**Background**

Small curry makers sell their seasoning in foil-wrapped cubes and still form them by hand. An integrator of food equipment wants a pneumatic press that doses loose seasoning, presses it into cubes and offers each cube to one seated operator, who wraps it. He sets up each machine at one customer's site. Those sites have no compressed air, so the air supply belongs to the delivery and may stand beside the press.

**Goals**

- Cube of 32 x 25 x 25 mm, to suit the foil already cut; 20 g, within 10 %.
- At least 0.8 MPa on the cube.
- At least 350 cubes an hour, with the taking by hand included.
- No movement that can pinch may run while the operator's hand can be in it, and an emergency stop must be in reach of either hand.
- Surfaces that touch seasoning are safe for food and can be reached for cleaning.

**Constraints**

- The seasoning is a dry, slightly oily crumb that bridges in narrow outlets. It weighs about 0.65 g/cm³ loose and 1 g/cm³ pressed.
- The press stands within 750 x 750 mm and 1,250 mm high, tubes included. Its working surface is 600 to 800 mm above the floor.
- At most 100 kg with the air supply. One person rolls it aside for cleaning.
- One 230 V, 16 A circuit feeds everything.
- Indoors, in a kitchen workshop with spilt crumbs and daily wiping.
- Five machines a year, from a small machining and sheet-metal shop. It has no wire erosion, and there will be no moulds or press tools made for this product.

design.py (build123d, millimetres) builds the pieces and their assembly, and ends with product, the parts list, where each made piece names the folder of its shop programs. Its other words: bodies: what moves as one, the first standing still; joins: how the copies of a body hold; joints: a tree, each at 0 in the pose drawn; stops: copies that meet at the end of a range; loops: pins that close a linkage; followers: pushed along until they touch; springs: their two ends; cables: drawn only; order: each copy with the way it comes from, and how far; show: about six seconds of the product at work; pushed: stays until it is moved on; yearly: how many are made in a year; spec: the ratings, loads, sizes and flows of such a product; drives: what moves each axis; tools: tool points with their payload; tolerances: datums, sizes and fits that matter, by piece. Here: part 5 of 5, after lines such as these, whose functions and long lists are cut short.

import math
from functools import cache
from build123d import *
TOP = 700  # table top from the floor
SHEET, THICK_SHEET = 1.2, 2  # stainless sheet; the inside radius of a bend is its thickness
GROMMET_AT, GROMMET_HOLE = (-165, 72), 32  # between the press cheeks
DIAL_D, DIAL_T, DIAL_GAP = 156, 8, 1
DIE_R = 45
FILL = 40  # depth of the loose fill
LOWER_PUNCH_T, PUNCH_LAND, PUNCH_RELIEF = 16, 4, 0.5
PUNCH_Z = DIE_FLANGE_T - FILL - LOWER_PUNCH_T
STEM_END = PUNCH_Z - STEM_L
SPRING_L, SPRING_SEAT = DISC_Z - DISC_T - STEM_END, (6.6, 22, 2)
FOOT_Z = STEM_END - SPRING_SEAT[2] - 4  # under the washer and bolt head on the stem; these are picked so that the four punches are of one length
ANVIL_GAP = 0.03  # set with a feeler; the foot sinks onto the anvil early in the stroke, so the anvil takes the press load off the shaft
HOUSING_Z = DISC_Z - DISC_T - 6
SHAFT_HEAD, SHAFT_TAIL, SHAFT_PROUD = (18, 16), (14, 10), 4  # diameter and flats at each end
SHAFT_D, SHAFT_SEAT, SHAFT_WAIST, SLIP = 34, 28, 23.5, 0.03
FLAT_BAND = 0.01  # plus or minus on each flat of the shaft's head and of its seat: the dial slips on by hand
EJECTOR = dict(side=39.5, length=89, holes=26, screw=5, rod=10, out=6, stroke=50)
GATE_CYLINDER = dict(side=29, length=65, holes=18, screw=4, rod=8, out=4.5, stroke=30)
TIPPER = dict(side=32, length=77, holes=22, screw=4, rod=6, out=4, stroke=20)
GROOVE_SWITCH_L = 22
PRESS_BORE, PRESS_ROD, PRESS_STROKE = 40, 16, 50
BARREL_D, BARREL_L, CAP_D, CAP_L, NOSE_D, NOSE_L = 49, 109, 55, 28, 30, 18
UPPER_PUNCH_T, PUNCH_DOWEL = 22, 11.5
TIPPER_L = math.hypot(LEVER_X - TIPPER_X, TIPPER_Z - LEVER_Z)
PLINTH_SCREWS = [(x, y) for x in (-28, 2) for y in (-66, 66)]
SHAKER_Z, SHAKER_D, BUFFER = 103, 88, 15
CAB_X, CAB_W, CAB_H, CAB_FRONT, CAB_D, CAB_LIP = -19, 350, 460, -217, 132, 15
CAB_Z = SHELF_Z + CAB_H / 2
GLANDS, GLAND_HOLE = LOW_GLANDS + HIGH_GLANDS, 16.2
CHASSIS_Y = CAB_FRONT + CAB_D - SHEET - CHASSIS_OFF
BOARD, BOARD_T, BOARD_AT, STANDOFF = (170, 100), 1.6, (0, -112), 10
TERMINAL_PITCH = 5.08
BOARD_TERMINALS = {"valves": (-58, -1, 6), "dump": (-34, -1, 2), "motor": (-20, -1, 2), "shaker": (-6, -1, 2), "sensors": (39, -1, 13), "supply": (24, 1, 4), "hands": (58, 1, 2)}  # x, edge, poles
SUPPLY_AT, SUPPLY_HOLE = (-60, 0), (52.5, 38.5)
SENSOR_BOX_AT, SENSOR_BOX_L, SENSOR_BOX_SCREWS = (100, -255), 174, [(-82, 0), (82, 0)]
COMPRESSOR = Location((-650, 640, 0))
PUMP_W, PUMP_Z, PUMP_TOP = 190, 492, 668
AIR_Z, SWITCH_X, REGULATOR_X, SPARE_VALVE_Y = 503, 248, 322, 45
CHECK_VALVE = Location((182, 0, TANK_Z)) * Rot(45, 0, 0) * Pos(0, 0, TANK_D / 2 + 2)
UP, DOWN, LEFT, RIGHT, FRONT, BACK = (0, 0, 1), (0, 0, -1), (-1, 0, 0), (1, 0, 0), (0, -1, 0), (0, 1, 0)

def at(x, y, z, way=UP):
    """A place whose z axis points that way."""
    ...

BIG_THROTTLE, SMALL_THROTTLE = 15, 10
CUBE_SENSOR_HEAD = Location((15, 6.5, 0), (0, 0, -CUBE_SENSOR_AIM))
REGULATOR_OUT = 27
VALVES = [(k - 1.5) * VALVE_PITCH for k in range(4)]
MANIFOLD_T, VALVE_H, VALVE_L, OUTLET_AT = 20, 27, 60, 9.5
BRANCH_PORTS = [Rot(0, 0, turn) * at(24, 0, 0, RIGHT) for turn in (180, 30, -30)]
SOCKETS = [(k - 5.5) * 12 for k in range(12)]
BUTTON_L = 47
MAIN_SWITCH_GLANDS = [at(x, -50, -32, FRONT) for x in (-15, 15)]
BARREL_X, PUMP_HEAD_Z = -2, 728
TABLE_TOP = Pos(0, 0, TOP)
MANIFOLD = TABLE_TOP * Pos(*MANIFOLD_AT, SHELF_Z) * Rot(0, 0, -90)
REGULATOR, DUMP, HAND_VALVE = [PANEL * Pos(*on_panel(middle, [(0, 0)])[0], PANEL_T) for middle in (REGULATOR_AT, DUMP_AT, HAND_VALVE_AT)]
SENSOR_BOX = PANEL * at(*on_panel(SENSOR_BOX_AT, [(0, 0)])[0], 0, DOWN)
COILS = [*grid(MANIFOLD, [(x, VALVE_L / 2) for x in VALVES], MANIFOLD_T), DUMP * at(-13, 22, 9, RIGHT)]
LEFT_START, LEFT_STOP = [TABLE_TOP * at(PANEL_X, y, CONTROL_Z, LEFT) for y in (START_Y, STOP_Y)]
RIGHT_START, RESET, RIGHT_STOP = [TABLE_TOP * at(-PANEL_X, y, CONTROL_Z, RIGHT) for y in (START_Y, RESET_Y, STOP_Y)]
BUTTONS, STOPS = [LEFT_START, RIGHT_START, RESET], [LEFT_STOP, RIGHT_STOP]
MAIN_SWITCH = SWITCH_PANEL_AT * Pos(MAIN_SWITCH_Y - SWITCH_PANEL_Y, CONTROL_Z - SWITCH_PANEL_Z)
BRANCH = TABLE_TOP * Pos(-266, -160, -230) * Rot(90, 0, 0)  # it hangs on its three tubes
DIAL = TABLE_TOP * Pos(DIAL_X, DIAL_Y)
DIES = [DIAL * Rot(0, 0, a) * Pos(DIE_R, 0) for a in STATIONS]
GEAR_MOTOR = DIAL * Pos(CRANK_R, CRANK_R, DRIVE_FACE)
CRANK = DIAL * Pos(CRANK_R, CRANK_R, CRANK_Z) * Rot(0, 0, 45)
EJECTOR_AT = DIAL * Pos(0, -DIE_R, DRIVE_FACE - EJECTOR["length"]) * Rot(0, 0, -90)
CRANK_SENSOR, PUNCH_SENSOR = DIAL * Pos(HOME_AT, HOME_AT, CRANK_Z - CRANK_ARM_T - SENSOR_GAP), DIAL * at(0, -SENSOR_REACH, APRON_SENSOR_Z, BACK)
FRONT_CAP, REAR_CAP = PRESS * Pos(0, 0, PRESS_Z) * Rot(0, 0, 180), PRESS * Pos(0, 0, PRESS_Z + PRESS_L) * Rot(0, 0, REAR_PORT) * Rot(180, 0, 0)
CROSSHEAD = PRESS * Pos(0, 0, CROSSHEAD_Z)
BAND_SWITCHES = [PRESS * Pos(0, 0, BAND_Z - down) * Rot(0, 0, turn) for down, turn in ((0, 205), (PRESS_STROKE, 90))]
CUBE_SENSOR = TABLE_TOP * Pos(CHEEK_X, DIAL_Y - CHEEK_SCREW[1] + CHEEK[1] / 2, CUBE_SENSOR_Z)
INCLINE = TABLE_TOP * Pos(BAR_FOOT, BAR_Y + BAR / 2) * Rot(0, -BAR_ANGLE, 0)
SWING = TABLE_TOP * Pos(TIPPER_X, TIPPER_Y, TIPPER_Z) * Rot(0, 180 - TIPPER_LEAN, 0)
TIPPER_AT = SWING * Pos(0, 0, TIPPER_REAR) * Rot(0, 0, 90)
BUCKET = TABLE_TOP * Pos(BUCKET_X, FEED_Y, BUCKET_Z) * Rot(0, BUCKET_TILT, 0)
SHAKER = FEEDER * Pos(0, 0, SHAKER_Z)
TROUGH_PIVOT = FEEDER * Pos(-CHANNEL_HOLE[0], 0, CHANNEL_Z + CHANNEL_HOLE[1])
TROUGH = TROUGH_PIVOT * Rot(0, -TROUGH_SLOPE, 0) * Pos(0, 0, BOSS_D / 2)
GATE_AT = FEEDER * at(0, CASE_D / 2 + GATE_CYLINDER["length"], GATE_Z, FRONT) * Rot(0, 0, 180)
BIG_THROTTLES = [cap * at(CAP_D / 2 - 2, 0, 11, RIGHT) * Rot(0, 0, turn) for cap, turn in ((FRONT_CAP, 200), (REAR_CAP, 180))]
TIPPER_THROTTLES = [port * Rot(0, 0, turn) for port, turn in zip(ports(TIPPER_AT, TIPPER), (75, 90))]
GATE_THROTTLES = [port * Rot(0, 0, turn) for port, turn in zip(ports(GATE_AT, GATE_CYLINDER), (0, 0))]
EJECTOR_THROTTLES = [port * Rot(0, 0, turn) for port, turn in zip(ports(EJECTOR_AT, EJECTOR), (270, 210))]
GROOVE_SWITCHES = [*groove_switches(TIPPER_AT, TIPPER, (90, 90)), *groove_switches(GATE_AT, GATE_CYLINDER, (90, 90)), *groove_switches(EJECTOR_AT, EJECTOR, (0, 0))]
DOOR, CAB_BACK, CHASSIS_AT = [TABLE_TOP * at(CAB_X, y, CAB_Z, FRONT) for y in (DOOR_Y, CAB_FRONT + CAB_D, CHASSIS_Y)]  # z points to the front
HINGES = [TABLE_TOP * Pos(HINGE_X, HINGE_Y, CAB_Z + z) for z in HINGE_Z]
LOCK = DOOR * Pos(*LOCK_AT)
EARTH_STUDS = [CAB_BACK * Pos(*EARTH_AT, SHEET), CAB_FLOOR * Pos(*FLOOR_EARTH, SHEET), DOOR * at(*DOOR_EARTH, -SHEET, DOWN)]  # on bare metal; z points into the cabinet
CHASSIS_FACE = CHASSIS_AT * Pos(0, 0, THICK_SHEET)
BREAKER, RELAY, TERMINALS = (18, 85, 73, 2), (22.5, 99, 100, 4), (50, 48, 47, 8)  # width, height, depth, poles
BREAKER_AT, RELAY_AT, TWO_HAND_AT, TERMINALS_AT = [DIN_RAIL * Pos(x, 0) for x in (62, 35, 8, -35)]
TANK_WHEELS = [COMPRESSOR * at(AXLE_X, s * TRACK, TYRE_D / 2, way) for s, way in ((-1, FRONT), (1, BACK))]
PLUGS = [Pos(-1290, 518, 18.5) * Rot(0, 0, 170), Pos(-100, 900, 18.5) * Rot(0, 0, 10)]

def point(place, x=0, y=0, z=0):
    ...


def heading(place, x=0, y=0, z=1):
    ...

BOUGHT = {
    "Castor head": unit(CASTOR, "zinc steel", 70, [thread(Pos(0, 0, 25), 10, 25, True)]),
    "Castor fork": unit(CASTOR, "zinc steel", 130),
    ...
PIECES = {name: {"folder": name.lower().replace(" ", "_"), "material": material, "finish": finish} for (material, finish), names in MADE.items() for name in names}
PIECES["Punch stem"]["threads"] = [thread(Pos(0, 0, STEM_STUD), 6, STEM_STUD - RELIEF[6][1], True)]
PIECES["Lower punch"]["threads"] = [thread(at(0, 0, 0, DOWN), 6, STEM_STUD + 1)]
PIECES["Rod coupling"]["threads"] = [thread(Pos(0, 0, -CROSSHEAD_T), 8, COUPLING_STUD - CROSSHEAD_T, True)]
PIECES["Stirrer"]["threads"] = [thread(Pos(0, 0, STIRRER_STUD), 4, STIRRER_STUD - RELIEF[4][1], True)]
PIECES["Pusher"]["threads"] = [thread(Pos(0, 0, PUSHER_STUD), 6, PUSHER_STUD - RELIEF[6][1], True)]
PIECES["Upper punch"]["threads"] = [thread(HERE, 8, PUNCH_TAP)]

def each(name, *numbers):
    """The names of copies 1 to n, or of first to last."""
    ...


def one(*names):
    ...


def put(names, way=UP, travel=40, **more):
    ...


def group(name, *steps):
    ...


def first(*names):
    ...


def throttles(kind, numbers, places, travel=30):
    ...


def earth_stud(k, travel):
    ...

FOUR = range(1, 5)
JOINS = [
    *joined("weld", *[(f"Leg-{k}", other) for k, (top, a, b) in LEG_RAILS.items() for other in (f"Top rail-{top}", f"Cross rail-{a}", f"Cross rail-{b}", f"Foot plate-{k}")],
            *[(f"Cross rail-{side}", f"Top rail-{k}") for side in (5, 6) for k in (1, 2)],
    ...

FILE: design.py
# The frame also takes what moves only when it is set or wheeled about: the castors (braked), funnel, anvil, valve knobs, buttons and the main switch.
# The shaker's case and the trough swing about 0.2 on their buffers, and the stroke sleeve is set on its thread and locked; drawn rigid
BODIES = {
    "frame": one("Table top"),
    "dial": [*one("Dial", "Guide disc", "Dial shaft", "Circlip", "Geneva wheel", "Wheel washer", "Wheel screw"), *one("Upper bearing inner ring", "Bearing inner ring"),
             *each("Die screw", 8), *[copy for name in ("Die", "Dial post", "Dial screw", "Disc screw", "Stem bush", "Guide dowel", "Punch spring") for copy in each(name, 4)]],
    **{f"punch {k}": [f"{name}-{k}" for name in ("Lower punch", "Punch stem", "Spring seat", "Stem foot")] for k in FOUR},
    "crank": one("Index crank", "Crank pin", "Crank set screw", "Gear motor shaft"),
    "ejector": one("Ejector rod", "Pusher", "Pusher nut"),
    "ram": one("Press rod", "Stroke sleeve", "Sleeve bumper", "Sleeve lock nut", "Rod coupling", "Coupling set screw", "Crosshead", "Upper punch", "Punch dowel", "Pilot pin", "Pilot set screw"),
    "tipper": [*one("Tipper cylinder", "Pivot plate", "Pivot sleeve"), *[copy for name in ("Tipper screw", "Throttle stem", "Throttle body", "Groove switch") for copy in each(name, 2)]],
    "tipper rod": one("Tipper rod", "Eye lock nut", "Rod eye"),
    "bucket": [*one("Bucket", "Bucket end", "Lever screw", "Lever nut"), *each("Trunnion screw", 2), *each("Bucket nut", 2)],
    "gate": one("Gate rod", "Gate washer", "Gate slide", "Gate post", "Dose blade", "Gate screw", "Stirrer"),
    "trough": one("Trough", "Trough end", "Trough boss", "Trough nose", "Nose hood", "Leveller", "Leveller screw", "Leveller nut"),
    "shaker": one("Shaker rotor"),
    "door": [*one("Cabinet door", "Door frame", "Lock barrel", "Door nut"), *each("Hinge door half", 2), "Earth screw-3", "Earth terminal-3", *each("Earth nut", 5, 6)],
    **{f"tank wheel {k}": [f"Compressor wheel-{k}", f"Compressor tyre-{k}"] for k in (1, 2)},
    "lock": one("Lock knob", "Lock cam", "Lock screw")}

BUCKET_TIP, TROUGH_SET = 73, [-4.5, 5]
DOOR_OPEN = 104  # until it meets the table's leg

JOINTS = [
    {"name": "crank", "type": "hinge", "on": "frame", "moves": "crank", "at": point(CRANK), "axis": list(DOWN)},
    {"name": "dial", "type": "hinge", "on": "frame", "moves": "dial", "at": point(DIAL, 0, 0, HOUSING_Z), "axis": list(UP)},
    *[{"name": f"punch {k}", "type": "slide", "on": "dial", "moves": f"punch {k}", "at": point(die, 0, 0, PUNCH_Z), "axis": list(UP), "range": [0, FILL]} for k, die in zip(FOUR, DIES)],
    {"name": "ejector", "type": "slide", "on": "frame", "moves": "ejector", "at": point(EJECTOR_AT), "axis": list(UP), "range": [0, EJECTOR["stroke"]]},
    {"name": "press", "type": "slide", "on": "frame", "moves": "ram", "at": point(FRONT_CAP), "axis": list(DOWN), "range": [0, PRESS_STROKE]},
    {"name": "tipper swing", "type": "hinge", "on": "frame", "moves": "tipper", "at": point(SWING), "axis": list(BACK)},
    {"name": "tipper", "type": "slide", "on": "tipper", "moves": "tipper rod", "at": point(TIPPER_AT), "axis": heading(SWING, 0, 0, -1), "range": [0, TIPPER["stroke"]]},
    {"name": "bucket", "type": "hinge", "on": "frame", "moves": "bucket", "at": point(BUCKET), "axis": list(FRONT)},
    {"name": "gate", "type": "slide", "on": "frame", "moves": "gate", "at": point(GATE_AT), "axis": list(BACK), "range": [0, GATE_CYLINDER["stroke"]]},
    {"name": "trough slope", "type": "hinge", "on": "frame", "moves": "trough", "at": point(TROUGH_PIVOT), "axis": list(FRONT), "range": TROUGH_SET, "holds_by": one("Trough channel", "Trough boss")},
    {"name": "shaker", "type": "hinge", "on": "frame", "moves": "shaker", "at": point(SHAKER), "axis": list(RIGHT)},
    *[{"name": f"tank wheel {k + 1}", "type": "hinge", "on": "frame", "moves": f"tank wheel {k + 1}", "at": point(wheel), "axis": list(BACK)} for k, wheel in enumerate(TANK_WHEELS)],
    {"name": "door", "type": "hinge", "on": "frame", "moves": "door", "at": point(HINGES[0]), "axis": list(UP), "range": [0, DOOR_OPEN], "after": {"lock": 90}, "lifts_off": True},
    {"name": "lock", "type": "hinge", "on": "door", "moves": "lock", "at": point(LOCK), "axis": list(FRONT), "range": [0, 90], "holds_by": one("Lock knob", "Lock barrel")}]

BAR_PRESSURE = 7


def air_force(bore, rod=0):
    return round(BAR_PRESSURE / 10 * math.pi / 4 * (bore ** 2 - rod ** 2))


PRESS_FORCE = air_force(PRESS_BORE, PRESS_ROD)
DRIVES = [
    {"joint": "gate", "by": one("Gate cylinder", "Gate rod"), "rated": air_force(16, GATE_CYLINDER["rod"]), "peak": air_force(16), "speed": 100},
    {"joint": "shaker", "by": one("Shaker motor", "Shaker rotor"), "rated": 0.1, "peak": 0.25, "speed": 18000},
    {"joint": "tipper", "by": one("Tipper cylinder", "Tipper rod"), "rated": air_force(16, TIPPER["rod"]), "peak": air_force(16), "speed": 80},
    {"joint": "crank", "by": one("Gear motor", "Gear motor shaft"), "rated": 1.8, "peak": 4, "speed": 180},
    {"joint": "press", "by": one("Press barrel", "Press rod"), "rated": PRESS_FORCE, "peak": PRESS_FORCE, "speed": 60},
    {"joint": "ejector", "by": one("Ejector cylinder", "Ejector rod"), "rated": air_force(25, EJECTOR["rod"]), "peak": air_force(25), "speed": 60}]

TROUGH_UP, BAR_UP = heading(TROUGH), heading(INCLINE, 1, 0, 0)
ORDER = [
    first("Shelf"), put(["Cross rail-1", "Cross rail-3"], DOWN), put(["Cross rail-2", "Cross rail-4"], DOWN),
    put(["Leg-1", "Leg-4"], LEFT), put(["Leg-2", "Leg-3"], RIGHT), put(each("Foot plate", 4), DOWN), put("Air panel", LEFT),
    put(each("Top rail", 2)), put(each("Cross rail", 5, 6)), put("Switch panel", RIGHT), put("Table top"), put("Inclined bar"), put("Bar cap", BAR_UP), put("Bar sleeve", BACK),
    *[put([f"Castor {part}-{k}" for part in ("head", "fork", "wheel")], DOWN) for k in FOUR],
    *[put([f"Push button-{k + 1}", f"Push button cap-{k + 1}"], heading(place), 60) for k, place in enumerate(BUTTONS)],
    *[put([f"Emergency stop-{k + 1}", f"Emergency stop head-{k + 1}"], heading(place), 60) for k, place in enumerate(STOPS)],
    *[put([f"Button nut-{k + 1}"], heading(place, 0, 0, -1), 60) for k, place in enumerate(BUTTONS + STOPS)],
    put("Main switch", LEFT), put("Main switch handle", RIGHT), put("Grommet"),
    group("apron", first("Sensor apron"), put(["Proximity sensor-2"], FRONT, 60), put(["Sensor nut-3"], BACK, 50), put(["Sensor nut-4"], FRONT)),
    put(["@apron"], DOWN, 140), put(each("Apron screw", 2)), put(each("Apron nut", 2), DOWN),
    *[group(f"punch {k}", first(f"Lower punch-{k}"), put([f"Punch stem-{k}"], DOWN)) for k in FOUR],
    group("rotor", first("Guide disc"), put(each("Stem bush", 4)), put(each("Guide dowel", 4)), put("Dial shaft", UP, 170),
          put(one("Upper bearing outer ring", "Upper bearing inner ring"), DOWN, 150), put(each("Dial post", 4)), put(each("Disc screw", 4), DOWN),
          *[put([f"@punch {k}"], UP, 120) for k in FOUR], put(each("Punch spring", 4), DOWN, 140), put(each("Spring seat", 4), DOWN), put(each("Stem foot", 4), DOWN)),
    group("pusher", first("Pusher"), put("Pusher nut", DOWN)),
    group("drive", first("Drive plate"), put(one("Gear motor", "Gear motor shaft"), DOWN), put(each("Gear motor screw", 4)),
          put(one("Ejector cylinder", "Ejector rod"), DOWN), put(each("Ejector screw", 4)), put(["@pusher"]),
          put("Index crank"), put("Crank pin"), put("Crank set screw", heading(CRANK, 1, 0, 0), 40),
          put("Sensor nut", RIGHT), put("Proximity sensor", DOWN), put(["Sensor nut-2"], DOWN, 50),
          *throttles("Throttle", (5, 6), EJECTOR_THROTTLES), put(each("Groove switch", 5, 6), FRONT)),
    group("index unit", first("Bearing plate"), put("Bearing housing"), put(each("Housing screw", 4), DOWN),
          put("Anvil nut"), put("Anvil bolt"), put(["@rotor"], UP, 150), put(one("Bearing outer ring", "Bearing inner ring"), DOWN),
          put("Circlip", DOWN), put("Geneva wheel", DOWN), put("Wheel washer", DOWN), put("Wheel screw", DOWN), put(each("Pillar", 4)), put(each("Tie pillar", 4)),
          put(each("Deck spacer", 4), DOWN), put(["@drive"], DOWN, 70), put(each("Deck washer", 4), DOWN), put(each("Deck screw", 4), DOWN, 80)),
    {"put": ["@index unit"], "path": [[0, 0, -50], [0, 300, 0]]}, put(each("Pillar screw", 4)),
    group("cheek", first("Press cheek"), put("Cube sensor", BACK), put(each("Cube sensor screw", 2), BACK)), put(["@cheek"]), put(["Press cheek-2"]),
    put(each("Deck washer", 5, 8), DOWN, 60), {"put": each("Cheek screw", 4), "path": [[0, 0, -250], [0, 300, 0]]},
    put("Dial"), put(each("Dial screw", 4)), put(each("Die", 4), UP, 60), put(each("Die screw", 8)),
    group("press", first("Press plate"), put("Pilot bush", DOWN),
          put(one("Press front cap", "Press barrel", "Press rear cap", "Press rod"), UP, 50), put(["Nose nut-2"], UP, 130), put(one("Stroke sleeve", "Sleeve bumper"), UP, 60), put("Sleeve lock nut"),
          put("Nose nut", DOWN), put("Rod coupling", DOWN), put("Coupling set screw", FRONT), put("Crosshead", DOWN), put("Punch dowel", DOWN), put("Upper punch", DOWN),
          put("Pilot pin", DOWN, 190), put("Pilot set screw", FRONT),
          {"put": [*each("Switch band", 2), "Cable tie-1"], "in_place": "tied"}, *[put([f"Band switch-{k + 1}"], heading(place, 1, 0, 0)) for k, place in enumerate(BAND_SWITCHES)]),
    put(each("Press spacer", 4)), put(["@press"], UP, 120), put(each("Press plate screw", 4), UP, 50), *throttles("Press throttle", (1, 2), BIG_THROTTLES),
    group("funnel", first("Funnel spout"), put("Funnel stud", RIGHT), put("Funnel front", FRONT), put("Funnel back", BACK), put("Funnel slide", LEFT), put("Funnel lip", RIGHT),
          put("Funnel nut", RIGHT)),
    put("Funnel holder"), put("Holder screw"), put(["@funnel"], UP, 30), put(["Funnel nut-2"], RIGHT, 20),
    put("Profile post"), put("Post screw", DOWN, 70), put("Slot nut", UP, 50), put("Post angle", FRONT),
    put(["Post washer-2"]), put("Angle screw"), put("Slot washer", FRONT), put("Slot screw", FRONT),
    group("scoop", first("Bucket"), put("Lever nut", FRONT, 20), put("Bucket end", heading(BUCKET, 1, 0, 0))),
    group("bucket", first("Bucket fork"), put("Fork bush", FRONT), put(["Fork bush-2"], BACK),
          put("Step bracket"), put(each("Fork screw", 2)), put(each("Fork nut", 2), DOWN, 15), put(["@scoop"], UP, 50),
          put("Trunnion screw", FRONT), put(["Trunnion screw-2"], BACK), put("Bucket nut", BACK, 12), put(["Bucket nut-2"], FRONT, 12)),
    put(["@bucket"], UP, 60), put("Post washer"), put("Step screw"),
    group("tipper", first("Pivot plate"), put("Pivot sleeve"), put(one("Tipper cylinder", "Tipper rod"), heading(SWING)), put(each("Tipper screw", 2), heading(SWING, 0, 0, -1)),
          put("Eye lock nut", heading(SWING)), put("Rod eye", heading(SWING)), *throttles("Throttle", (1, 2), TIPPER_THROTTLES), put(each("Groove switch", 2), RIGHT), put("Pivot bush", BACK)),
    {"put": ["@tipper"], "path": [[0, 0, 20], [0, -100, 0]]}, put("Pivot washer", FRONT), put("Pivot screw", FRONT, 80), put("Pivot nut", BACK),
    put("Lever screw", BACK, 25),
    group("trough", first("Trough"), put("Trough end", heading(TROUGH, 1, 0, 0)), put("Trough boss", DOWN), put("Trough nose", DOWN), put("Nose hood"), put("Leveller", TROUGH_UP), put("Leveller screw", FRONT), put("Leveller nut", BACK, 12)),
    group("hopper", first("Hopper side"), put(one("Hopper wall", "Hopper back"), RIGHT), put(["Hopper side-2"], RIGHT), put(each("Hopper liner", 2), UP, 120), put("Stirrer sleeve", BACK)),
    group("slide", first("Gate slide"), put("Gate post", DOWN)),
    group("housing", first("Feeder front"), put("Feeder back", BACK), put("Throat", DOWN), put(one("Gate cylinder", "Gate rod"), BACK), put(each("Gate cylinder screw", 4), FRONT, 20),
          put("Gate washer", FRONT, 20), put(["@slide"]), put("Stirrer", FRONT, 20), put("Dose blade", BACK, 130), put("Gate screw", DOWN), put(each("Gate guide", 2)),
          *throttles("Throttle", (3, 4), GATE_THROTTLES), put(each("Groove switch", 3, 4), DOWN, 20),
          put(["@hopper"], FRONT, 150), put(each("Hopper screw", 4), DOWN, 220), {"put": each("Hopper nut", 2), "path": [[0, 0, 6], [0, -60, 0]]},
          {"put": each("Hopper nut", 3, 4), "path": [[0, 0, 6], [0, 25, 0]]}),
    group("feeder", first("Plinth"), *[{"put": [f"Plinth nut-{k}"], "path": [[0, 0, 2], [0, y, 0]]} for k, (_, y) in zip(FOUR, PLINTH_SCREWS)],
          put(each("Nut block", 2), FRONT), put(each("Nut block", 3, 4), BACK), put("Plinth end", FRONT), put(["Plinth end-2"], BACK),
          put(each("Plinth end bolt", 2), FRONT), put(each("Plinth end bolt", 3, 4), BACK), put("Plinth cover"),
          *[put([f"Buffer {part}-{k}" for part in ("foot", "rubber", "head")]) for k in FOUR],
          put(one("Shaker motor", "Shaker rotor")), put(each("Buffer washer", 4)), put(each("Buffer screw", 4)), put("Trough channel"), put(each("Channel screw", 2)),
          put(["@trough"]), put("Trough bolt", BACK, 60), put("Wing washer", FRONT), put("Wing nut", FRONT), put(["@housing"], UP, 220), put(each("Case screw", 4))),
    put(["@feeder"], RIGHT, 150), {"put": each("Plinth screw", 4), "path": [[0, 0, -130], [150, 0, 0]]},
    {"put": one("Drive guard"), "path": [[5, 5, 0], [0, 0, -40], [0, 300, 0]]}, put(each("Guard screw", 2), RIGHT, 200), put(each("Guard screw", 3, 4), BACK, 80),
    put("Filter regulator", LEFT), put(each("Regulator screw", 2), LEFT), put("Line gauge", LEFT), put(one("Dump valve", "Dump valve coil"), LEFT), put(each("Dump valve screw", 2), LEFT),
    put(["Valve manifold-1", *each("Valve coil", 4)], UP, 80), put(each("Manifold screw", 4), UP, 80), put(each("Manifold nut", 4), DOWN),
    put("Shut-off valve", LEFT), put(each("Hand valve screw", 2), LEFT),
    put("Sensor box", RIGHT), {"put": each("Sensor box screw", 2), "path": [[50, 0, 0], [0, 350, 0]]}, put("Branch piece", LEFT),
    group("chassis", first("Chassis plate"), put(one("Power supply", "Supply cover"), FRONT), put(each("Supply screw", 4), BACK), put(each("Standoff", 6), FRONT), put(each("Standoff nut", 6), BACK), put("Control board", FRONT),
          put(each("Board screw", 6), FRONT), put("DIN rail", FRONT), put(each("Rail screw", 2), FRONT), put(each("Rail nut", 2), BACK),
          *[put(name, RIGHT, 160) for name in ("Terminal block", "Two-hand relay", "Safety relay", "Breaker")]),
    group("cabinet", first("Cabinet shell"), put("Cabinet floor", DOWN), put("Cabinet roof"), put(each("Hinge pin half", 2), RIGHT), put("Door seal", FRONT),
          put(each("Gland", len(GLANDS)), BACK), {"put": each("Gland nut", 5), "path": [[0, -20, 0], [0, 0, 40], [0, -130, 0]]},
          {"put": each("Gland nut", 6, len(GLANDS)), "path": [[0, -20, 0], [0, 0, -40], [0, -130, 0]]},
          *earth_stud(1, 150),
          put(each("Chassis screw", 4), BACK), put(each("Chassis spacer", 4), FRONT), put(["@chassis"], FRONT, 150), put(each("Chassis nut", 4), FRONT)),
    put(["@cabinet"], FRONT, 200), put(each("Cabinet screw", 4)), put(each("Cabinet nut", 4), DOWN), *earth_stud(2, 30),
    group("door", first("Cabinet door"), put("Door frame", BACK), *earth_stud(3, 60), put(each("Hinge door half", 2), RIGHT), put(one("Lock barrel", "Lock knob"), FRONT, 60),
          put("Door nut", BACK, 60), put("Lock cam", BACK), put("Lock screw", BACK)),
    {"put": ["@door"], "path": [[0, 0, 22], [11, 0, 0], [0, -100, 0]]},
    put(["Compressor tank-1", *[copy for part in ("tyre", "wheel", "hub washer") for copy in each(f"Compressor {part}", 2)]], BACK, 100), put(each("Compressor foot", 2), DOWN),
    put([f"Compressor {part}-1" for part in ("crankcase", "barrel", "head", "shroud", "shroud pad")]), put(each("Pump bolt", 4), UP, 20), put("Compressor oil cap"),
    put(each("Shroud screw", 2), FRONT), put(each("Shroud screw", 3, 4), BACK),
    put("Compressor handle", RIGHT, 250), put(each("Handle screw", 2), FRONT), put(each("Handle screw", 3, 4), BACK), put("Compressor check valve", heading(CHECK_VALVE)),
    put([f"Compressor {part}-1" for part in ("outlet", "switch", "regulator", "lever", "tap")], UP, 20),
    *[put([f"Compressor {use} gauge-1", f"Compressor {use} dial-1"], FRONT) for use in ("tank", "line")], put(each("Mains plug", 2)),
    put("Placard"), put("Dish"), put("Seasoning"), put(each("Cube", 8)), put(["Cube-9"])]

# ---------------------------------------------------------------- tubes and cables

def cable(d, finish, *stations):
    """A station is a port (a place whose z axis points out of it), a point from the table top, or (body, either of these)."""
    stations = [s if isinstance(s, tuple) and isinstance(s[0], str) else ("frame", s) for s in stations]
    spots = [s.position if isinstance(s, Location) else Vector(s) + Vector(0, 0, TOP) for _, s in stations]
    through = []
    for k, (body, s) in enumerate(stations):
        if isinstance(s, Location):
            way = Vector(heading(s)) * (-1 if k == len(spots) - 1 else 1)
        else:
            way = sum(((b - a).normalized() for a, b in zip(spots[max(k - 1, 0):k + 1], spots[max(k, 1):k + 2])), Vector()).normalized()
        through.append([body, [round(v, 1) for v in spots[k]], [round(v, 3) for v in way]])
    return {"d": d, "finish": finish, "through": through}


def mouth(throttle, d=SMALL_THROTTLE):
    return throttle * at(1.6 * d, 0, 0.7 * d, RIGHT)


def fittings(place, half, z):
    return place * at(-half - 14, 0, z, LEFT), place * at(half + 14, 0, z, RIGHT)


def through_grommet(x, y, way):
    return [TABLE_TOP * at(GROMMET_AT[0] + x, GROMMET_AT[1] + y, z, way) for z in sorted((-40, 4), reverse=way == DOWN)]


def inside(x, z, out):
    """A point in the cabinet, from the middle of the chassis plate's face."""
    return CAB_X + x, CHASSIS_Y - THICK_SHEET - out, CAB_Z + z


def pole(place, size, k, side):
    width, height, depth, poles = size
    return place * Pos((k - (poles - 1) / 2) * width / poles, side * 0.375 * height, 0.7 * depth)


def supply_pole(k):
    return CHASSIS_FACE * Pos(*SUPPLY_AT) * at(60.3, (3 - k) * 9.5, 19.5, RIGHT)


def board_pole(name, k=None):
    """A terminal's wire entry, or the middle of the row."""
    x, side, poles = BOARD_TERMINALS[name]
    along = 0 if k is None else side * ((poles - 1) / 2 - k) * TERMINAL_PITCH
    return CHASSIS_FACE * Pos(*BOARD_AT) * at(x + along, side * (BOARD[1] / 2 - 6), STANDOFF + BOARD_T + 5, (0, side, 0))


def out_of_cabinet(name, k):
    x, z = GLANDS[k]
    return [board_pole(name), CAB_BACK * at(x, z, 9, DOWN), CAB_BACK * at(x, z, -26, DOWN)]


def into_cabinet(k):
    return [CAB_BACK * Pos(*GLANDS[k], z) for z in (-26, 9)]


def control_cable(d, button, vias, gland, relay, k, side=1):
    """From a button's moulded tail through its gland to a relay's terminals."""
    end = pole(relay, RELAY, k, side)
    x, above = end.position.X - CAB_X, inside(GLANDS[gland][0], GLANDS[gland][1] - 3, 45)
    near = [inside(x, 180, 96)] if side > 0 else [inside(x + 4, 165, 106), inside(x, 110, 118)]
    return cable(d, SHEATH, button * at(0, 0, -BUTTON_L, DOWN), *vias, *into_cabinet(gland), above, *near, end)


def to_supply(finish, start, k):
    """A core that comes down beside the power supply and enters its terminal cover."""
    x, z = start.position.X - CAB_X, SUPPLY_AT[1] + (3 - k) * 9.5
    return cable(2.4, f"{finish} plastic", start, inside(x, 72, 62), inside(24 + 2 * k, z + 18, 30), supply_pole(k))


def wire(finish, start, end, out=75):
    """A single core of 1 mm2 that arches from pole to pole at that distance from the chassis plate."""
    middle = (start.position + end.position) / 2
    return cable(2.4, f"{finish} plastic", start, inside(middle.X - CAB_X, middle.Z - TOP - CAB_Z, out), end)


def switch_tail(k):
    return GROOVE_SWITCHES[k] * (at(-2, 0, 0, DOWN) if k % 2 == 0 else at(-2, 0, GROOVE_SWITCH_L)) * Rot(0, 50, 0)


def socket(k):
    return SENSOR_BOX * Pos(SOCKETS[k], 0, 38)


GREEN, ORANGE, BLUE, SHEATH, COPPER = "#1f6b5e plastic", "#f0602c plastic", "#2a6ff0 plastic", "black rubber", "copper"
VALVE_OUT = [[MANIFOLD * Pos(x, s * OUTLET_AT, MANIFOLD_T + VALVE_H + 14) for s in (-1, 1)] for x in VALVES]  # gate, tipper, press, ejector
# A valve at rest feeds its first outlet: gate shut, bucket level, press up, ejector down
HAND_OUT, HAND_IN = fittings(HAND_VALVE, 15, 9)
REGULATOR_IN, REGULATED = fittings(REGULATOR, 20, REGULATOR_OUT)
DUMP_OUT, DUMP_IN = fittings(DUMP, 15, 9)
MANIFOLD_PILOT, MANIFOLD_IN = fittings(MANIFOLD, 52, MANIFOLD_T / 2)
BRANCH_IN, BRANCH_UP, BRANCH_DOWN = [BRANCH * port for port in BRANCH_PORTS]
MAINS_IN = CAB_BACK * Pos(*GLANDS[5], 12)
SHELL_LUG, FRAME_LUG, DOOR_LUG = [place * at(21, 0, 7.6, RIGHT) for place in EARTH_STUDS]
EARTH = "green plastic"
COIL_FORK = TABLE_TOP * at(-70, 10, -480, BACK)
DOOR_LOOP = [("door", inside(122, -25, 100)), inside(130, -85, 85), inside(148, -80, 50), inside(145, -10, 45)]  # slack for the door's swing
SWITCHED_MAINS, PLUG_MAINS = [MAIN_SWITCH * gland for gland in MAIN_SWITCH_GLANDS]

CABLES = [
    cable(10, ORANGE, COMPRESSOR * at(412, 0, AIR_Z, RIGHT), (-170, 630, -205), (-130, 520, -215), (-225, 330, -200), (-238, 200, -180), (-232, 60, -160), (-218, 20, -120), HAND_IN),
    cable(8, BLUE, HAND_OUT, (-222, 156, -86), (-256, 160, -95), (-275, 103, -110), (-287, 47, -120), (-286, -2, -125), (-276, -48, -125), (-243, -82, -106), REGULATOR_IN),
    cable(8, SHEATH, REGULATED, (-250, -200, -115), (-297, -170, -157), (-340, -160, -205), BRANCH_IN),
    cable(8, SHEATH, BRANCH_DOWN, (-222, -125, -250), DUMP_IN),
    cable(8, SHEATH, DUMP_OUT, (-222, 40, -275), (-215, 20, -360), (-160, -35, -470), (-135, -30, -530), MANIFOLD_IN),
    cable(6, GREEN, BRANCH_UP, (-222, -115, -195), (-226, -75, -158), (-262, -60, -138), (-310, -60, -156), (-357, -60, -250), (-359, -60, -340), (-331, -60, -380),
          (-286, -55, -400), (-200, 60, -440), (-150, 180, -500), MANIFOLD_PILOT),
    cable(6, GREEN, mouth(BIG_THROTTLES[0], BIG_THROTTLE), (-151, 80, 170), (-178, 80, 146), (-191, 80, 101), (-190, 76, 55), *through_grommet(-6, -4, DOWN), (-156, 52, -250), VALVE_OUT[2][0]),
    cable(6, GREEN, mouth(BIG_THROTTLES[1], BIG_THROTTLE), (-125, 100, 200), (-145, 104, 165), (-178, 102, 135), (-187, 94, 70), *through_grommet(-6, 4, DOWN), (-156, 76, -250), VALVE_OUT[2][1]),
    cable(6, GREEN, ("tipper", mouth(TIPPER_THROTTLES[0])), (0, 121, 192), (-66, 120, 151), (-128, 116, 152), (-170, 110, 136), (-184, 98, 70), *through_grommet(1, 8, DOWN), (-156, 88, -250), VALVE_OUT[1][0]),
    cable(6, GREEN, ("tipper", mouth(TIPPER_THROTTLES[1])), (-10, 118, 137), (-66, 113, 142), (-128, 109, 146), (-173, 96, 133), (-183, 86, 70), *through_grommet(1, 0, DOWN), (-156, 64, -250), VALVE_OUT[1][1]),
    *[cable(6, GREEN, mouth(throttle), via, port) for throttle, via, port in zip(EJECTOR_THROTTLES, [(-90, 35, -395), (-110, 0, -335)], VALVE_OUT[3][::-1])],
    cable(6, ORANGE, mouth(GATE_THROTTLES[0]), (124, 215, 277), (64, 240, 200), (27, 240, 149), (-7, 240, 84), (-31, 240, 15), (-60, 238, -80), (-120, 150, -350), VALVE_OUT[0][0]),
    cable(6, ORANGE, mouth(GATE_THROTTLES[1]), (119, 180, 280), (72, 232, 200), (37, 240, 149), (3, 240, 84), (-20, 240, 15), (-48, 238, -80), (-105, 150, -350), VALVE_OUT[0][1]),
    cable(10, COPPER, COMPRESSOR * at(-10, 64, PUMP_HEAD_Z + 6, BACK), (-660, 780, -40), (-645, 785, -165), (-595, 735, -230), (-565, 635, -232), (-577, 555, -232),
          (-582, 522, -275), COMPRESSOR * CHECK_VALVE * at(-52, 0, 15, LEFT)),
    cable(6, COPPER, COMPRESSOR * CHECK_VALVE * at(31, 42, 15, RIGHT), (-368, 548, -245), (-360, 575, -195), (-366, 588, -130), COMPRESSOR * at(SWITCH_X + 30, -25, AIR_Z + 70, RIGHT)),

    cable(7, SHEATH, COMPRESSOR * at(SWITCH_X - 20, 24, AIR_Z + 14, DOWN), (-450, 656, -224), (-510, 650, -243), (-583, 650, -251), (-760, 650, -245), COMPRESSOR * at(-160, 10, PUMP_Z, DOWN)),
    cable(7, SHEATH, PLUGS[1] * at(0, 0, 0, LEFT), (-250, 870, -690), (-360, 810, -480), (-395, 760, -230), COMPRESSOR * at(SWITCH_X, 42, AIR_Z + 30, BACK)),
    cable(7, SHEATH, PLUGS[0] * at(0, 0, 0, LEFT), (-1138, 483, -696), (-940, 369, -696), (-780, 326, -696), (-625, 370, -696), (-425, 451, -696), (-100, 420, -696),
          (100, 290, -620), (160, 110, -330), PLUG_MAINS),
    cable(7, SHEATH, SWITCHED_MAINS, (160, 35, -168), (118, -8, -150), into_cabinet(5)[0], MAINS_IN * Rot(180, 0, 0)),
    wire("brown", MAINS_IN, pole(BREAKER_AT, BREAKER, 1, 1)), wire("blue", MAINS_IN, pole(BREAKER_AT, BREAKER, 0, 1)),
    to_supply("brown", pole(BREAKER_AT, BREAKER, 1, -1), 0), to_supply("blue", pole(BREAKER_AT, BREAKER, 0, -1), 1),
    cable(2.4, EARTH, MAINS_IN, inside(100, 194, 30), inside(10, 184, 32), inside(-11, 152, 52), pole(TERMINALS_AT, TERMINALS, 7, 1)),
    cable(2.4, EARTH, SHELL_LUG, inside(-24, 200, 6), inside(-18, 178, 34), inside(-19, 150, 50), pole(TERMINALS_AT, TERMINALS, 6, 1)),
    to_supply("green", pole(TERMINALS_AT, TERMINALS, 7, -1), 2),
    cable(2.4, EARTH, FRAME_LUG, inside(110, -205, 45), inside(125, -100, 22), inside(105, 45, 25), inside(5, 55, 45), inside(-17, 82, 52), pole(TERMINALS_AT, TERMINALS, 6, -1)),
    cable(2.4, EARTH, ("door", DOOR_LUG), *DOOR_LOOP, inside(100, 45, 50), inside(0, 50, 58), inside(-24, 82, 55), pole(TERMINALS_AT, TERMINALS, 5, -1)),
    to_supply("black", pole(TERMINALS_AT, TERMINALS, 1, -1), 3), to_supply("red", pole(TERMINALS_AT, TERMINALS, 3, -1), 5),
    wire("red", pole(TERMINALS_AT, TERMINALS, 3, 1), pole(RELAY_AT, RELAY, 0, 1), 105), wire("black", pole(TERMINALS_AT, TERMINALS, 1, 1), pole(RELAY_AT, RELAY, 1, 1), 110),
    wire("black", pole(TERMINALS_AT, TERMINALS, 0, 1), pole(TWO_HAND_AT, RELAY, 2, 1), 95), wire("orange", pole(RELAY_AT, RELAY, 2, -1), pole(TWO_HAND_AT, RELAY, 2, -1), 92),
    cable(2.4, "red plastic", supply_pole(6), inside(22, -34, 22), board_pole("supply", 0)), cable(2.4, "black plastic", supply_pole(4), inside(24, -20, 24), board_pole("supply", 1)),
    *[cable(2.4, f"{colour} plastic", pole(relay, RELAY, k, -1), inside(x - 8, 45, 85), inside(x, -25, 35), board_pole(*entry))
      for colour, relay, k, x, entry in (("red", RELAY_AT, 1, 38, ("supply", 2)), ("orange", RELAY_AT, 0, 32, ("supply", 3)),
                                         ("orange", TWO_HAND_AT, 1, 60, ("hands", 0)), ("yellow", TWO_HAND_AT, 0, 54, ("hands", 1)))],
    control_cable(5, LEFT_STOP, [(-141, 2, -88), (-150, -2, -112), (-158, -28, -119)], 6, RELAY_AT, 2),
    control_cable(4, LEFT_START, [(-132, -52, -78), (-123, -36, -100)], 7, TWO_HAND_AT, 0),
    control_cable(4, RESET, [(100, -105, -72), (20, -55, -76), (7, -36, -100)], 8, RELAY_AT, 3, -1),
    control_cable(4, RIGHT_START, [(80, -52, -76), (42, -36, -98)], 9, TWO_HAND_AT, 1),
    control_cable(5, RIGHT_STOP, [(110, -6, -84), (74, -30, -114)], 10, RELAY_AT, 3),
    cable(6, SHEATH, *out_of_cabinet("valves", 0), COIL_FORK * Rot(180, 0, 0)),
    *[cable(4, SHEATH, COIL_FORK, coil * Pos(0, 19, 26)) for coil in COILS[:-1]],
    cable(5, SHEATH, *out_of_cabinet("dump", 1), (-70, -25, -470), (-170, -20, -350), (-228, -25, -295), (-250, -30, -230), COILS[-1] * at(-9, 19, 13, LEFT)),
    cable(6, SHEATH, *out_of_cabinet("motor", 2), (-29, 10, -480), (-100, 135, -340), (-136, 114, -266), GEAR_MOTOR * at(-100, 0, -16.5, LEFT)),
    cable(6, SHEATH, *out_of_cabinet("shaker", 3), (40, 60, -520), (150, 225, -400), (215, 242, -80), (235, 235, 40), (240, 175, 100), SHAKER * at(58, SHAKER_D / 2 - 2, 0, BACK)),
    cable(7, SHEATH, *out_of_cabinet("sensors", 4), (20, -10, -460), (-100, -35, -360), (-180, -35, -275), SENSOR_BOX * at(SENSOR_BOX_L / 2, 0, 9, RIGHT)),
    cable(3, SHEATH, BAND_SWITCHES[0] * at(BARREL_D / 2 + 5, 0, -2, DOWN), (-118, 48, 185), (-138, 50, 156), (-170, 52, 143), (-184, 60, 90), *through_grommet(0, -9, DOWN), (-158, 55, -215), (-135, 44, -240), socket(0)),
    cable(3, SHEATH, BAND_SWITCHES[1] * at(BARREL_D / 2 + 5, 0, -2, DOWN), (-108, 101, 159), (-161, 92, 158), (-188, 85, 135), (-180, 70, 70), *through_grommet(6, -7, DOWN), (-156, 62, -215), (-135, 52, -240), socket(1)),
    *[cable(3, SHEATH, ("tipper", switch_tail(k)), *loop, (-66, 125, 156), (-160, 118, 152), (-180, 96, 70), *through_grommet(8, y, DOWN),
            (-156, 72 + y, -215), (-135, 68 + y, -240), socket(2 + k))
      for k, loop, y in ((0, [(70, 128, 246), (64, 144, 230), (20, 136, 195)], 4), (1, [(66, 127, 180), (50, 140, 172), (10, 134, 165)], -2))],
    *[cable(3, SHEATH, switch_tail(k), (185, 238, 200), (190, 240, 20), (150, 236, -80), (-60, 200, -270), socket(2 + k)) for k in (2, 3)],
    *[cable(3, SHEATH, switch_tail(k), (-70, -12, -330), (-110, 70, -320), socket(2 + k)) for k in (4, 5)],
    cable(3, SHEATH, CRANK_SENSOR * at(0, 0, -50, DOWN), (-20, 150, -290), socket(8)),
    cable(3, SHEATH, PUNCH_SENSOR * at(0, 0, -50, DOWN), (-50, -52, -175), (-80, -42, -260), (-112, 110, -320), socket(9)),
    cable(3, SHEATH, CUBE_SENSOR * CUBE_SENSOR_HEAD * at(-10, 1, 0, LEFT), (-156, 52, 18), *through_grommet(3.5, -10.5, DOWN), (-156, 66, -225), (-125, 130, -245), socket(10))]

product = {
    "name": "Pneumatic press for seasoning cubes",
    "yearly": 5,
    "pieces": {**PIECES, **BOUGHT},
    "bodies": BODIES,
    "joins": JOINS,
    "joints": JOINTS,
    "drives": DRIVES,
    "loops": [{"between": ["tipper rod", "bucket"], "at": point(SWING, 0, 0, TIPPER_L), "axis": list(BACK)}],
    "followers": [{"joint": "dial", "between": one("Geneva wheel", "Crank pin"), "pushed": True},
                  *[{"joint": f"punch {k}", "between": [f"Stem foot-{k}", "Pusher-1"], "toward": -1} for k in FOUR]],
    "springs": [{"copy": f"Punch spring-{k}", "from": ["dial", point(die, 0, 0, STEM_END + SPRING_L)], "to": [f"punch {k}", point(die, 0, 0, STEM_END)]} for k, die in zip(FOUR, DIES)],
    "stops": [{"joint": "trough slope", "at": TROUGH_SET[1], "between": one("Trough", "Throat")},
              {"joint": "press", "at": PRESS_STROKE, "between": one("Sleeve bumper", "Press rear cap")}, {"joint": "press", "at": 0, "between": one("Press rod", "Press rear cap")}],
    "tools": [{"on": "Upper punch-1", "at": point(CROSSHEAD, 0, 0, -UPPER_PUNCH_T), "payload_kg": 0.02}, {"on": "Bucket-1", "at": point(BUCKET), "payload_kg": 0.02}],
    # 230 V: plug, main switch, gland, 6 A residual-current breaker, power supply. Earth: to the earth terminals, and from there to the supply
    # and to a stud each on shell, table frame and door. The compressor has its own cord.
    # +24 V, 4.5 A from the supply: the board's 5 V regulator (0.1 A), the sensors (0.1 A) and the safety relay (0.1 A).
    # +24 V through the safety relay, which either stop button drops and the reset button sets: the dump valve and the ejector's valve
    # at 0.125 A each (a small MOSFET each), and the two-hand relay (0.1 A).
    # +24 V through the two-hand relay, which takes each start button on a channel of its own and closes only if both are pressed within 0.5 s
    # and were both let go before: the valves of press, gate and tipper at 0.125 A each (a small MOSFET each, six cores with the ejector's),
    # shaker 1.7 A and gear motor 0.7 A (a MOSFET each, ramped up by pulse width, two cores of 0.75 mm2). No fault of the board can move these
    # while a hand is off its button; the motors are fed through a diode, so that one that runs down can't hold a valve on.
    # Inputs: eight reed switches, two proximity sensors and the cube sensor through the sensor box and its thirteen-core cable, and both switched rails.
    # The controller is to drop all outputs when the stop rail falls, so that a reset starts nothing; to press only with the crank in its dwell;
    # and to lower the ejector only when the cube is gone. Its program is left out
    # Air: compressor, hand valve, filter regulator at 7 bar, dump valve, manifold, and through a one-way throttle to each cylinder port;
    # pilot air branches off before the dump valve. The air tubes and copper pipes are listed as cables
    "cables": CABLES,
    "order": ORDER,
    "tolerances": {"Dial": {"general": "ISO 2768-mK", "datums": [[0, SHAFT_D / 2 - 2, 0], [0, SHAFT_HEAD[0] / 2, DIAL_T / 2]],
                            "features": [{"at": [s * SHAFT_HEAD[1] / 2, 0, DIAL_T / 2], "place": FLAT_BAND} for s in (-1, 1)]},
                   "Dial shaft": {"general": "ISO 2768-mK", "datums": [[0, SHAFT_D / 2 - 2, -DIAL_T], [0, (SHAFT_HEAD[0] - SLIP) / 2, -DIAL_T / 2]],
                                  "features": [{"at": [s * (SHAFT_HEAD[1] - SLIP) / 2, 0, -DIAL_T / 2], "place": FLAT_BAND} for s in (-1, 1)]}},
    "show": [{"move": {"gate": GATE_CYLINDER["stroke"]}, "seconds": 0.5}, {"move": {"gate": 0, "shaker": 1440, "crank": 360}, "seconds": 2, "steady": True},
             {"move": {"tipper": TIPPER["stroke"], "gate": GATE_CYLINDER["stroke"]}, "seconds": 0.5},
             {"move": {"tipper": 0, "gate": 0, "shaker": 2880, "press": PRESS_STROKE}, "seconds": 1.2},
             {"move": {"tipper": TIPPER["stroke"], "press": 0, "ejector": EJECTOR["stroke"]}, "seconds": 1.2},
             {"move": {"tipper": 0}, "seconds": 0.6}, {"move": {"ejector": 0}, "seconds": 1}],
    "spec": {"grams": 75000,
             "volts": 230, "watts": 108,  # the press alone; the compressor takes 2.2 kW
             "work": [{"drive": "tipper", "by": "fluid", "out": "bucket", "travel": BUCKET_TIP, "newtons": 50, "rated": air_force(16, TIPPER["rod"])}],
             "loads": [{"on": "Upper punch-1", "newtons": PRESS_FORCE, "way": list(UP), "at": point(CROSSHEAD, 0, 0, -UPPER_PUNCH_T)},
                       {"on": "Lower punch-3", "newtons": PRESS_FORCE, "way": list(DOWN), "at": point(DIES[2], 0, 0, PUNCH_Z + LOWER_PUNCH_T)},
                       {"on": "Anvil bolt-1", "newtons": PRESS_FORCE, "way": list(DOWN), "at": point(DIAL, -DIE_R, 0, FOOT_Z - ANVIL_GAP)}]}}
